**Background**

A builder of robot vacuum grippers picks cartons, sheet metal and plastic mouldings with the same tool. The goods vary in height, lie at a slope and often have a rough surface. The builder needs a passive bellows vacuum cup that screws into its existing holders, makes up these differences and lifts the goods clear of the stack as the vacuum comes on.

**Goals**

- Hold 6 kg, lifted along the cup's axis from a dry, airtight face at 60 kPa below atmosphere, with a safety factor of two: a pull-off force of about 120 N.
- Draw the load up by at least 20 mm when vacuum is applied, and return unaided when air is let in.
- Settle on faces sloping up to 10 degrees in any direction before gripping.
- Seal on carton board and textured mouldings.
- Give a clear air way of at least 8 mm, which thin, limp goods must not block.

**Constraints**

- Holder: G3/8 female port to ISO 228-1, at least 11 mm deep, countersunk to no more than 17 mm, in a flat face at least 30 mm across. The joint must be airtight.
- At most 60 mm from the holder's face to the free sealing edge.
- Cups sit at 90 mm centres and must not touch, whether gripping or tilted.
- At most 100 g per cup, since a gripper carries many.
- A worn cup is changed in place with one standard hand tool.
- Indoor use at 10 to 40 °C, with board dust, abrasion and traces of oil.
- 10,000 cups a year, at a manufacturing cost of no more than 12 euros each, tooling included.

The designer's answer:

**How much area, and how many folds**

I start with the pull. Six kilograms weigh 59 N, so a factor of two asks for 118 N, and I design for 120 N. At 0.06 N/mm² that takes 2,000 mm², a sealed circle about 50 mm across. A soft lip peels and seals somewhere inside its edge, so I want much more than 50. At 77.5 mm the full circle would give 283 N, which leaves room for a poor seal line.

The spacing sets the upper limit. The lip's underside is a 21 degree cone, and it spreads as it flattens: the slant from the throat to the rim is 19.75/cos 21° = 21.2 mm, so the rim moves out 1.4 mm and the lip grows to about 80 mm. If two neighbours lean 10 degrees toward each other, about a point 29 mm above the lip, each reaches 40.2 cos 10° + 29 sin 10° = 44.6 mm. That makes 89.2 mm against the 90 mm centres, so the lip can't grow further.

Next comes the stroke. The lip's cone is 7.6 mm deep. A fold that closes against the roof has about 12 mm of room inside, so one fold and the lip give at most 19.6 mm, short of 20 even with everything squeezed flat. A second fold adds about 9 mm. A third, at 16 mm pitch, would bring the height from 52 to 68 mm, and the limit is 60. I therefore take two folds, with the lip as the half fold, and expect 25 mm.

**Firm folds, soft lip**

The folds are guide, return spring and end stop at once. Their limit is not tearing: under vacuum and pull, the narrow waists try to go oval, and then the cup lets go. That asks for a firm material, while carton board asks for a soft one.

Using one soft grade throughout fails. A 30 Shore A rubber has about a third of the stiffness of a 60 Shore A one, so waists that I expect to hold 127 N in the firm grade would hold little more than 40 N. A firm lip would bridge the texture of board and leak. I use two grades of polyurethane rubber, 60 Shore A for the bellows and 30 for the lip. Polyurethane stands up to abrasive board and traces of oil, and two grades of one family can cure together.

The two folds get different walls. The upper flanks are 2.7 mm thick, to keep the upper waist round. The lower ones are 1.9 mm beside the crest and thicken to about 3 mm at the waists. Bending stiffness goes with the cube of thickness, so at 1.9 against 2.7 the lower fold is the softer hinge and closes first, while its waists stay stout.

About 55 N should close the cup by 25 mm. The vacuum acts on roughly the mean of the chamber and throat diameters, 48 mm: π/4 × 48² × 0.06 = 109 N, or twice that. For tilt, the gap between the crests outside is 12 mm. If the two folds took 15 degrees alone, the edge would close by 32.75 tan 15° = 8.8 mm, so 10 degrees has ample room while the folds are open.

**Keeping the port open**

A limp sheet can dome up into the cup and cover the port. A ring of cleats hangs from the roof to stop it, 24 to 32 mm across at its lower face. It fits through the 37 mm throat, with 2.5 mm to spare all round at its lower face, so the folds can still close. Four channels, 5 mm wide and 4 mm deep, cut through the ring. Each is 17 mm² in section, 69 mm² together, more than the 58 mm² of the key socket above.

**The metal in the collar**

The holder needs a G3/8 stud, and the rubber needs something to hang on. In steel, the insert's 7.4 cm³ would weigh 58 g and take the cup over 100 g. In aluminium 6061-T6 it weighs 20 g, and it turns quickly, which suits the cost aim.

Spanner flats outside would need some 8 mm of metal between holder and collar, all the height I have left. I put an 8 mm hexagon socket inside instead, reached through the mouth of the cup. Stud, flange, anchor and socket are one piece, so tightening torque never passes through a joint or the rubber. An 8.3 mm drill runs through the socket, which keeps the air way above 8 mm.

A 39 mm plate is buried in the collar. Less its holes, the ring outside the 30.5 mm flange has 425 mm², so 120 N bears on the rubber at 0.28 N/mm². Rubber runs through eight 2.5 mm holes, so the bellows can't twist off if the bond lets go.

A parallel thread doesn't seal. I buy a 16.5 × 2 O-ring in nitrile rubber and set it in a groove 1.5 mm deep in the seating face, outside the port's countersink. The holder squeezes it by a quarter. The groove's inner wall, 17 mm across, backs it against the vacuum and clears the 16.66 mm thread, so a mill can cut the groove beside the stud.

**Joining in the mould**

I could mould the bellows separately and glue or clamp it to the other two. Three minutes of handwork at 40 euros an hour costs 2 euros, a sixth of the aim. So the bellows is transfer moulded onto the lip and round the insert in one step.

The lip comes first, taken out just short of full cure. It goes on its seat in the second mould, and a loose core goes down through it. The primed insert stands on the core with its bare 14 mm end and is clamped at its seating face. Two slides form the outside and leave a fine bead, 0.1 mm high. Two gates on the collar leave stubs of 0.3 mm, which stay 0.7 mm below the holder's face.

The core is 60.3 mm across in the lower fold and must leave through the 37 mm throat, a stretch of 63%. That is more than I like, though cured polyurethane stretches several times over before it breaks. A collapsing core would avoid it, but its segments would have to fold through the same throat, and the tool would cost too much at 10,000 a year. I blow the cup off a solid core with air.

The O-ring goes on last, rolled over the stud and stretched 3%. The hose stays on the gripper, and the cup has no cable. For service, the whole cup unscrews with one key.

**Check against the brief**

- 6 kg with a factor of two: to be tested. I estimate that the folds stay round to about 127 N on a dry face. On an oily one it is about 117 N, just under a factor of two. The brief asks for that factor on a dry face only. If it has to hold on oily goods too, the 2.7 mm upper wall must grow and the lift be worked out again.
- 20 mm of lift: to be tested. I estimate 23 mm with 6 kg hanging.
- Return unaided: to be tested.
- 10 degree slope: to be tested. The open folds have room for it, but the lip must also settle all round. The freedom shrinks as they close.
- Sealing on board and texture: to be tested.
- Air way: met, 8.3 mm clear. Limp goods over the cleats: to be tested.
- Holder: met. The stud is 10 mm long for an 11 mm port, and the seating face, 28.5 mm across, fits the 30 mm flat. Airtightness: to be tested.
- Height: met, 52 mm against 60.
- 90 mm centres: to be tested. By the sums above, 0.8 mm is left with two neighbours leaning 10 degrees toward each other, which the scatter of soft mouldings or sway in fast moves could use up. If cups touch, the lip's 77.5 mm must shrink.
- Mass: met. About 50 cm³ of rubber at 1.2 g/cm³ weighs 60 g and the insert 20 g, so 80 g of the 100 g allowed.
- One hand tool: met, an 8 mm hexagon key.
- 10 to 40 °C, dust and oil: to be tested, at the warm end above all, where the folds soften. If that costs more than the 7 N they have in hand on a dry face, the upper wall must be thicker.
- 12 euros at 10,000 a year: not costed. Insert, O-ring, rubber, press time and each cup's share of the tooling must be priced before release. The aluminium insert, solid core and joining in the mould serve it.

Two more weak spots remain. With two full folds the cup hangs loosely sideways, so I don't advise lifting in shear. The stretch over the core could tear a cup that is short of cure, so the first mouldings need a look at both waists and at the lip's throat. This stays open: if they tear, the cup must cure longer before it leaves the core.

design.py (build123d, millimetres) builds the pieces and their assembly, and ends with product, the parts list, where each made piece names the folder of its shop programs. Its other words: bodies: what moves as one, the first standing still; joins: how the copies of a body hold; joints: a tree, each at 0 in the pose drawn; order: each copy with the way it comes from, and how far; show: about six seconds of the product at work; stands: false if it is held, hung or bolted down; mounted: what a wall, door or bench holds; flexes: a piece that bends as the hinge; part_of: the larger machine; in_place: wound, tied or threaded where it sits; carries: the load of its use; yearly: how many are made in a year; spec: the ratings, loads, sizes and flows of such a product; turn: leaves its place by turning; tools: tool points with their payload.

FILE: design.py
"""Bellows vacuum cup, 77.5 mm, 2.5 folds, polyurethane in two hardnesses, with a G3/8 male fitting."""
from math import cos, radians, tan

from build123d import *


# The whole cup. Bellows and insert have their origin in the face that seats on the holder, and heights (_Z) count from it.
LIP_D = 77.5
FOLD_D = 65.5
THROAT_D = 37
WAIST_D = 45.5
HEIGHT = 52  # from the free lip to the seating face
STROKE = 25  # about 55 N closes the folds this far, until they lie on each other; 60 kPa of vacuum gives twice that
TILT = 15  # each way
SPLIT_ANGLE = 14  # of the mould's split line, from the front toward the right

COMPOUND = "polyurethane rubber AU"
LIP_SHORE_A = 30
BELLOWS_SHORE_A = 60

# Lip: the soft grade, to seal on rough work
RIM_T = 3
RIM_LAND = 0.5
LIP_ANGLE = 21  # of the sealing cone
MOUTH_R = 2.5
LIP_ROOT_H = 10  # where its back blends into the lower waist
LIP_H = 11  # up to the flat ring on which the two grades cure together
RIBS = 8
RIB_INNER_D = 59
RIB_OUTER_D = 71
RIB_R = 0.8
RIB_H = 0.35

# Bellows: the firm grade; guide and return spring of the lip
LOWER_CREST_Z = -31
FOLD_PITCH = 16
CREST_R = 2
FLANK_ANGLE = 27
TOP_FLANK_ANGLE = 38
WAIST_R = 1
COLLAR_D = 43.5
COLLAR_Z = -1
COLLAR_BLEND_R = 4
UPPER_WALL = 2.7  # keeps the upper waist round under vacuum and full pull
LOWER_WALL = 1.8  # at the crest: the lower fold is the softer hinge and closes first
LOWER_TAPER = 8  # degrees by which its flanks thicken toward the waists, to keep these round
UPPER_ROOT_R = 1.5  # inside the crests, where the folds hinge
LOWER_ROOT_R = 0.6
THROAT_R = 2.5
GUTTER_Z = -8.5  # the roof outside the cleats
ROOF_Z = -11
ROOF_R = 1.5
CLEAT_Z = -18  # the cleats keep thin goods off the port
CLEAT_INNER_D = 24
CLEAT_OUTER_D = 32
CLEAT_INNER_DRAFT = 10
CLEAT_OUTER_DRAFT = 5
CLEAT_R = 0.6
CHANNELS = 4  # they keep the air way open between the cleats
CHANNEL_ANGLE = 15  # of the first channel, from the gate
CHANNEL_W = 5
CHANNEL_DEPTH = 4
GATE_D = 3  # the trimmed stubs of the two gates
GATE_H = 0.3
GATE_PCD = 37.5
SEAM_W = 0.3  # the fine bead along the mould's split
SEAM_H = 0.1

# Insert: stud, flange, anchor and key socket in one piece, so the key's torque passes through no joint. Depths run down from the seating face.
STUD_D = 16.66  # G3/8 A, ISO 228-1
STUD_PITCH = 25.4 / 19
STUD_L = 10
NECK_D = 14.8
NECK_H = 2.5  # above the seating face
FLANGE_D = 30.5
FLANGE_CHAMFER = 1
GROOVE_OUTER_D = 22
GROOVE_INNER_D = 17  # this wall backs the O-ring against the vacuum; it clears the thread and leaves a ledge round the neck
GROOVE_DEPTH = 1.5  # the holder's face squeezes the O-ring by a quarter
ANCHOR_D = 39  # a plate buried in the collar carries the pull
ANCHOR_DEPTH = 3.5
ANCHOR_T = 2.5
ANCHOR_HOLES = 8  # the bellows runs through them and can't twist off
ANCHOR_HOLE_D = 2.5
ANCHOR_PCD = 34
HUB_D = 22
HUB_DEPTH = 9.5
END_D = 14  # the bare end in the roof, on which the insert stands in the mould
BORE_D = 9.5
HEX_AF = 8.15  # for an 8 mm key, ISO 2936
HEX_DRILL = 8.3
HEX_DEPTH = 12  # up from that end
DRILL_POINT = 118
EDGE = 0.3  # lead-ins and broken edges
CORNER_R = 0.4  # turned inside corners
INSERT_ANGLE = 30  # where the socket's corners stand; any angle serves

# O-ring, NBR 70: a face seal against the holder, outside the countersink of its port
ORING_BORE = 16.5
ORING_CORD = 2

# Sizes that follow from these
UPPER_CREST_Z = LOWER_CREST_Z + FOLD_PITCH
WAIST_Z = LOWER_CREST_Z + FOLD_PITCH / 2
BOND_Z = LIP_H - HEIGHT
STUD_CHAMFER = (STUD_D - NECK_D) / 2


def slope(angle):
    return tan(radians(angle))


def half_section(*corners):
    """A closed outline in the XZ plane through corners (r, z), or (r, z, radius) where one is rounded."""
    with BuildSketch() as section:
        Polygon(*[c[:2] for c in corners], align=None)
        for r, z, radius in (c for c in corners if len(c) == 3):
            fillet(section.vertices().sort_by_distance((r, z))[0], radius)
    return Plane.XZ * section.face()


def flank_z(crest_z, angle, r, wall=0, taper=0):
    """Height at radius r of the flank that leaves a crest at this angle (up if positive); with a wall and its taper, of the flank's inside."""
    lift = (CREST_R - wall) / cos(radians(angle)) + (FOLD_D / 2 - CREST_R - r) * slope(abs(angle) - taper)
    return crest_z + (lift if angle > 0 else -lift)


def apex(crest_z, top_angle, wall=0, taper=0):
    """Where the two flanks of a fold would meet."""
    gap = flank_z(crest_z, top_angle, 0, wall, taper) - flank_z(crest_z, -FLANK_ANGLE, 0, wall, taper)
    r = gap / (slope(top_angle - taper) + slope(FLANK_ANGLE - taper))
    return r, flank_z(crest_z, top_angle, r, wall, taper)


def skin_section():
    """All that the outside of the bellows encloses."""
    waist, collar = WAIST_D / 2, COLLAR_D / 2
    return half_section(
        (0, BOND_Z),
        (waist, BOND_Z),
        (waist, flank_z(LOWER_CREST_Z, -FLANK_ANGLE, waist), WAIST_R),
        (*apex(LOWER_CREST_Z, FLANK_ANGLE), CREST_R),
        (waist, flank_z(LOWER_CREST_Z, FLANK_ANGLE, waist), WAIST_R),
        (waist, flank_z(UPPER_CREST_Z, -FLANK_ANGLE, waist), WAIST_R),
        (*apex(UPPER_CREST_Z, TOP_FLANK_ANGLE), CREST_R),
        (collar, flank_z(UPPER_CREST_Z, TOP_FLANK_ANGLE, collar), COLLAR_BLEND_R),
        (collar, COLLAR_Z),
        (0, COLLAR_Z),
    )


def room_section():
    """The air inside the bellows: throat, two fold chambers, and the roof with its ring of cleats."""
    throat = THROAT_D / 2
    gutter = (flank_z(UPPER_CREST_Z, TOP_FLANK_ANGLE, 0, UPPER_WALL) - GUTTER_Z) / slope(TOP_FLANK_ANGLE)
    return half_section(
        (0, BOND_Z),
        (throat, BOND_Z),
        (throat, flank_z(LOWER_CREST_Z, -FLANK_ANGLE, throat, LOWER_WALL, LOWER_TAPER), THROAT_R),
        (*apex(LOWER_CREST_Z, FLANK_ANGLE, LOWER_WALL, LOWER_TAPER), LOWER_ROOT_R),
        (throat, flank_z(LOWER_CREST_Z, FLANK_ANGLE, throat, LOWER_WALL, LOWER_TAPER), THROAT_R),
        (throat, flank_z(UPPER_CREST_Z, -FLANK_ANGLE, throat, UPPER_WALL), THROAT_R),
        (*apex(UPPER_CREST_Z, TOP_FLANK_ANGLE, UPPER_WALL), UPPER_ROOT_R),
        (gutter, GUTTER_Z, ROOF_R),
        (CLEAT_OUTER_D / 2 + (GUTTER_Z - CLEAT_Z) * slope(CLEAT_OUTER_DRAFT), GUTTER_Z, ROOF_R),
        (CLEAT_OUTER_D / 2, CLEAT_Z, CLEAT_R),
        (CLEAT_INNER_D / 2, CLEAT_Z, CLEAT_R),
        (CLEAT_INNER_D / 2 - (ROOF_Z - CLEAT_Z) * slope(CLEAT_INNER_DRAFT), ROOF_Z, ROOF_R),
        (0, ROOF_Z),
    )


def insert_section():
    """The insert's outside below the seating face: end, hub, anchor plate and flange."""
    flange, anchor, hub, end = FLANGE_D / 2, ANCHOR_D / 2, HUB_D / 2, END_D / 2
    top, bottom = -ANCHOR_DEPTH, -ANCHOR_DEPTH - ANCHOR_T
    return half_section(
        (0, 0),
        (0, ROOF_Z),
        (end, ROOF_Z),
        (end, -HUB_DEPTH, CORNER_R),
        (hub - EDGE, -HUB_DEPTH),
        (hub, EDGE - HUB_DEPTH),
        (hub, bottom),
        (anchor - EDGE, bottom),
        (anchor, bottom + EDGE),
        (anchor, top - EDGE),
        (anchor - EDGE, top),
        (flange, top, CORNER_R),
        (flange, -FLANGE_CHAMFER),
        (flange - FLANGE_CHAMFER, 0),
    )


def lip_rib():
    """One round-ended rib, sunk into the back of the lip along +X."""
    rim, root = Vector(LIP_D / 2, 0, RIM_T), Vector(WAIST_D / 2, 0, LIP_ROOT_H)
    down = (rim - root).normalized()
    middle = root + down * ((RIB_INNER_D + RIB_OUTER_D) / 4 - root.X) / down.X
    back = Plane(middle, x_dir=down, z_dir=down.cross(Vector(0, 1, 0))).offset(RIB_H - RIB_R)
    with BuildPart() as rib:
        with BuildSketch(back):
            SlotCenterToCenter((RIB_OUTER_D - RIB_INNER_D) / 2 / down.X, 2 * RIB_R)
            split(bisect_by=Plane.XZ)
        revolve(axis=Axis(back.origin, down))
    return rib.part


def lip_section():
    rim, waist, throat = LIP_D / 2, WAIST_D / 2, THROAT_D / 2
    return half_section(
        (rim - RIM_LAND, 0),
        (rim, 0),
        (rim, RIM_T),
        (waist, LIP_ROOT_H, WAIST_R),
        (waist, LIP_H),
        (throat, LIP_H),
        (throat, (rim - RIM_LAND - throat) * slope(LIP_ANGLE), MOUTH_R),
    )


def make_lip():
    rib = lip_rib()
    with BuildPart() as lip:
        revolve(lip_section(), Axis.Z)
        with PolarLocations(0, RIBS):
            add(rib)
    return lip.part


def bellows_skin():
    """The bellows before it is hollowed, with its seam and gate stubs."""
    with BuildPart() as seam:
        extrude(skin_section(), SEAM_W / 2, both=True)
    with BuildPart() as skin:
        revolve(skin_section(), Axis.Z)
        # Seam, front and back
        with PolarLocations(SEAM_H, 2, start_angle=90):
            add(seam.part)
        # Both gates, a quarter turn from the seam
        with BuildSketch(Plane.XY.offset(COLLAR_Z)):
            with PolarLocations(GATE_PCD / 2, 2):
                Circle(GATE_D / 2)
        extrude(amount=GATE_H)
    return skin.part


def bellows_room():
    """The air inside, with the round-bottomed channels that part the cleats."""
    with BuildPart() as channel:
        with BuildSketch(Plane.YZ.offset(END_D / 2)):
            with Locations((0, CLEAT_Z)):
                SlotOverall(2 * CHANNEL_DEPTH, CHANNEL_W, rotation=90)
        extrude(amount=(CLEAT_OUTER_D - END_D) / 2 + CLEAT_R)
    with BuildPart() as room:
        revolve(room_section(), Axis.Z)
        with PolarLocations(0, CHANNELS, start_angle=CHANNEL_ANGLE):
            add(channel.part)
    return room.part


def make_bellows():
    skin, room = bellows_skin(), bellows_room()
    with BuildPart() as bellows:
        add(skin)
        add(room, mode=Mode.SUBTRACT)
        # Bed of the insert
        revolve(insert_section(), Axis.Z, mode=Mode.SUBTRACT)
        # Pegs through the anchor plate
        with BuildSketch(Plane.XY.offset(-ANCHOR_DEPTH)):
            with PolarLocations(ANCHOR_PCD / 2, ANCHOR_HOLES, start_angle=INSERT_ANGLE - SPLIT_ANGLE):
                Circle(ANCHOR_HOLE_D / 2)
        extrude(amount=-ANCHOR_T)
    return bellows.part


def make_insert():
    crest, neck = STUD_D / 2, NECK_D / 2
    stud = half_section(
        (0, 0),
        (neck, 0),
        (neck, NECK_H),
        (crest, NECK_H + STUD_CHAMFER),
        (crest, STUD_L - STUD_CHAMFER),
        (neck, STUD_L),
        (0, STUD_L),
    )
    bore, drill, step_z = BORE_D / 2, HEX_DRILL / 2, ROOF_Z + HEX_DEPTH
    air_way = half_section(
        (0, ROOF_Z),
        (drill + EDGE, ROOF_Z),
        (drill, ROOF_Z + EDGE),
        (drill, step_z - (bore - drill) / slope(DRILL_POINT / 2)),
        (bore, step_z),
        (bore, STUD_L - EDGE),
        (bore + EDGE, STUD_L),
        (0, STUD_L),
    )
    with BuildPart() as insert:
        revolve(insert_section(), Axis.Z)
        revolve(stud, Axis.Z)
        fillet(insert.edges().filter_by(Plane.XY).filter_by_position(Axis.Z, 0, 0).sort_by(SortBy.RADIUS)[0], CORNER_R)
        revolve(air_way, Axis.Z, mode=Mode.SUBTRACT)
        # O-ring groove
        with BuildSketch():
            Circle(GROOVE_OUTER_D / 2)
            Circle(GROOVE_INNER_D / 2, mode=Mode.SUBTRACT)
        extrude(amount=-GROOVE_DEPTH, mode=Mode.SUBTRACT)
        # Key socket, reached through the mouth of the cup
        with BuildSketch(Plane.XY.offset(ROOF_Z)):
            RegularPolygon(HEX_AF / 2, 6, major_radius=False)
        extrude(amount=HEX_DEPTH, mode=Mode.SUBTRACT)
        with PolarLocations(ANCHOR_PCD / 2, ANCHOR_HOLES):
            Hole(ANCHOR_HOLE_D / 2)
    return insert.part


def make_o_ring():
    with BuildPart() as ring:
        Torus((ORING_BORE + ORING_CORD) / 2, ORING_CORD / 2)
    return ring.part


if __name__ == "__main__":
    assembly = Compound(children=[
        Location((0, 0, HEIGHT), INSERT_ANGLE) * make_insert(),  # Insert-1
        Location((0, 0, HEIGHT - GROOVE_DEPTH + ORING_CORD / 2)) * make_o_ring(),  # O-ring-1
        Location((0, 0, HEIGHT), SPLIT_ANGLE) * make_bellows(),  # Bellows-1
        Location((0, 0, 0), SPLIT_ANGLE) * make_lip(),  # Lip-1
    ])

PAYLOAD_KG = 6
PULL_OFF_N = 120  # along the axis, on a dry, airtight face, where the folds stay round to about 127; to about 117 on an oily one

product = {
    "name": "Bellows vacuum cup, 77.5 mm, 2.5 folds, G3/8 male",
    "yearly": 10000,
    "pieces": {
        "Insert": {"folder": "insert", "material": "aluminium 6061-T6", "finish": "aluminium",
                   "threads": [{"male": True, "d": STUD_D, "pitch": STUD_PITCH, "from": [0, 0, STUD_L - STUD_CHAMFER], "to": [0, 0, NECK_H + STUD_CHAMFER]}]},
        "O-ring": {"bought": f"ORING {ORING_BORE}x{ORING_CORD}", "material": "rubber NBR", "finish": "black rubber"},
        "Bellows": {"folder": "bellows", "material": "rubber", "compound": COMPOUND, "shore_a": BELLOWS_SHORE_A, "finish": "#141416 plastic"},
        "Lip": {"folder": "lip", "material": "rubber", "compound": COMPOUND, "shore_a": LIP_SHORE_A, "finish": "#e0263c plastic"},
    },
    # The bellows spans both bodies: its collar stays with the fitting and its lower waist goes with the lip
    "bodies": {"fitting": ["Insert-1", "O-ring-1", "Bellows-1"], "lip": ["Lip-1"]},
    "joins": [
        ["Bellows-1", "Insert-1", "overmould"],
        ["Bellows-1", "Lip-1", "overmould"],
        ["O-ring-1", "Insert-1", "press"],  # stretched by 3% onto the groove's inner wall; drawn free, as it is before the holder squeezes it
    ],
    # The folds are guide, return spring and end stop; vacuum closes them, and nothing in the cup drives them.
    # The cup tilts about any level axis, and less as the folds close
    "joints": [{"name": "folds", "type": "turn-slide", "on": "fitting", "moves": "lip", "at": [0, 0, HEIGHT + WAIST_Z], "axis": [0, 0, 1], "about": [0, 1, 0],
                "range": {"slide": [0, STROKE], "turn": [-TILT, TILT]}, "flexes": "Bellows-1"}],
    "tools": [{"on": "Lip-1", "at": [0, 0, 0], "payload_kg": PAYLOAD_KG}],
    "carries": [{"on": ["Lip-1"], "newtons": PAYLOAD_KG * 9.81}],
    "order": [
        {"put": ["Lip-1", "Insert-1"]},  # the lip lies on the mould's seat, and the insert stands on the shoulder of its core
        {"put": ["Bellows-1"], "in_place": "poured"},  # pressed round both in the shut mould, and cured there
        {"put": ["O-ring-1"], "from": [0, 0, 1], "travel": 20},  # stretched over the stud
    ],
    "show": [
        {"move": {"folds.slide": 10, "folds.turn": TILT}, "seconds": 1},
        {"move": {"folds.turn": -TILT}, "seconds": 1.5},
        {"move": {"folds.slide": STROKE, "folds.turn": 0}, "seconds": 1.5},
        {"move": {"folds.slide": STROKE}, "seconds": 1},
        {"move": {"folds.slide": 0}, "seconds": 1},
    ],
    "stands": False,
    "mounted": ["Insert-1"],
    "part_of": "vacuum gripper",
    "spec": {
        "size": [LIP_D, LIP_D, HEIGHT + STUD_L],
        "grams": 70,
        "mates": [["Insert-1", "G3/8"]],
        "loads": [{"on": "Lip-1", "newtons": PULL_OFF_N, "way": [0, 0, -1], "at": [0, 0, 0]}],
        "flows": [{"of": "air", "bar": -0.6, "in": [0, 0, RIM_T], "out": [0, 0, HEIGHT + STUD_L - 1], "bore": 8}],
    },
}
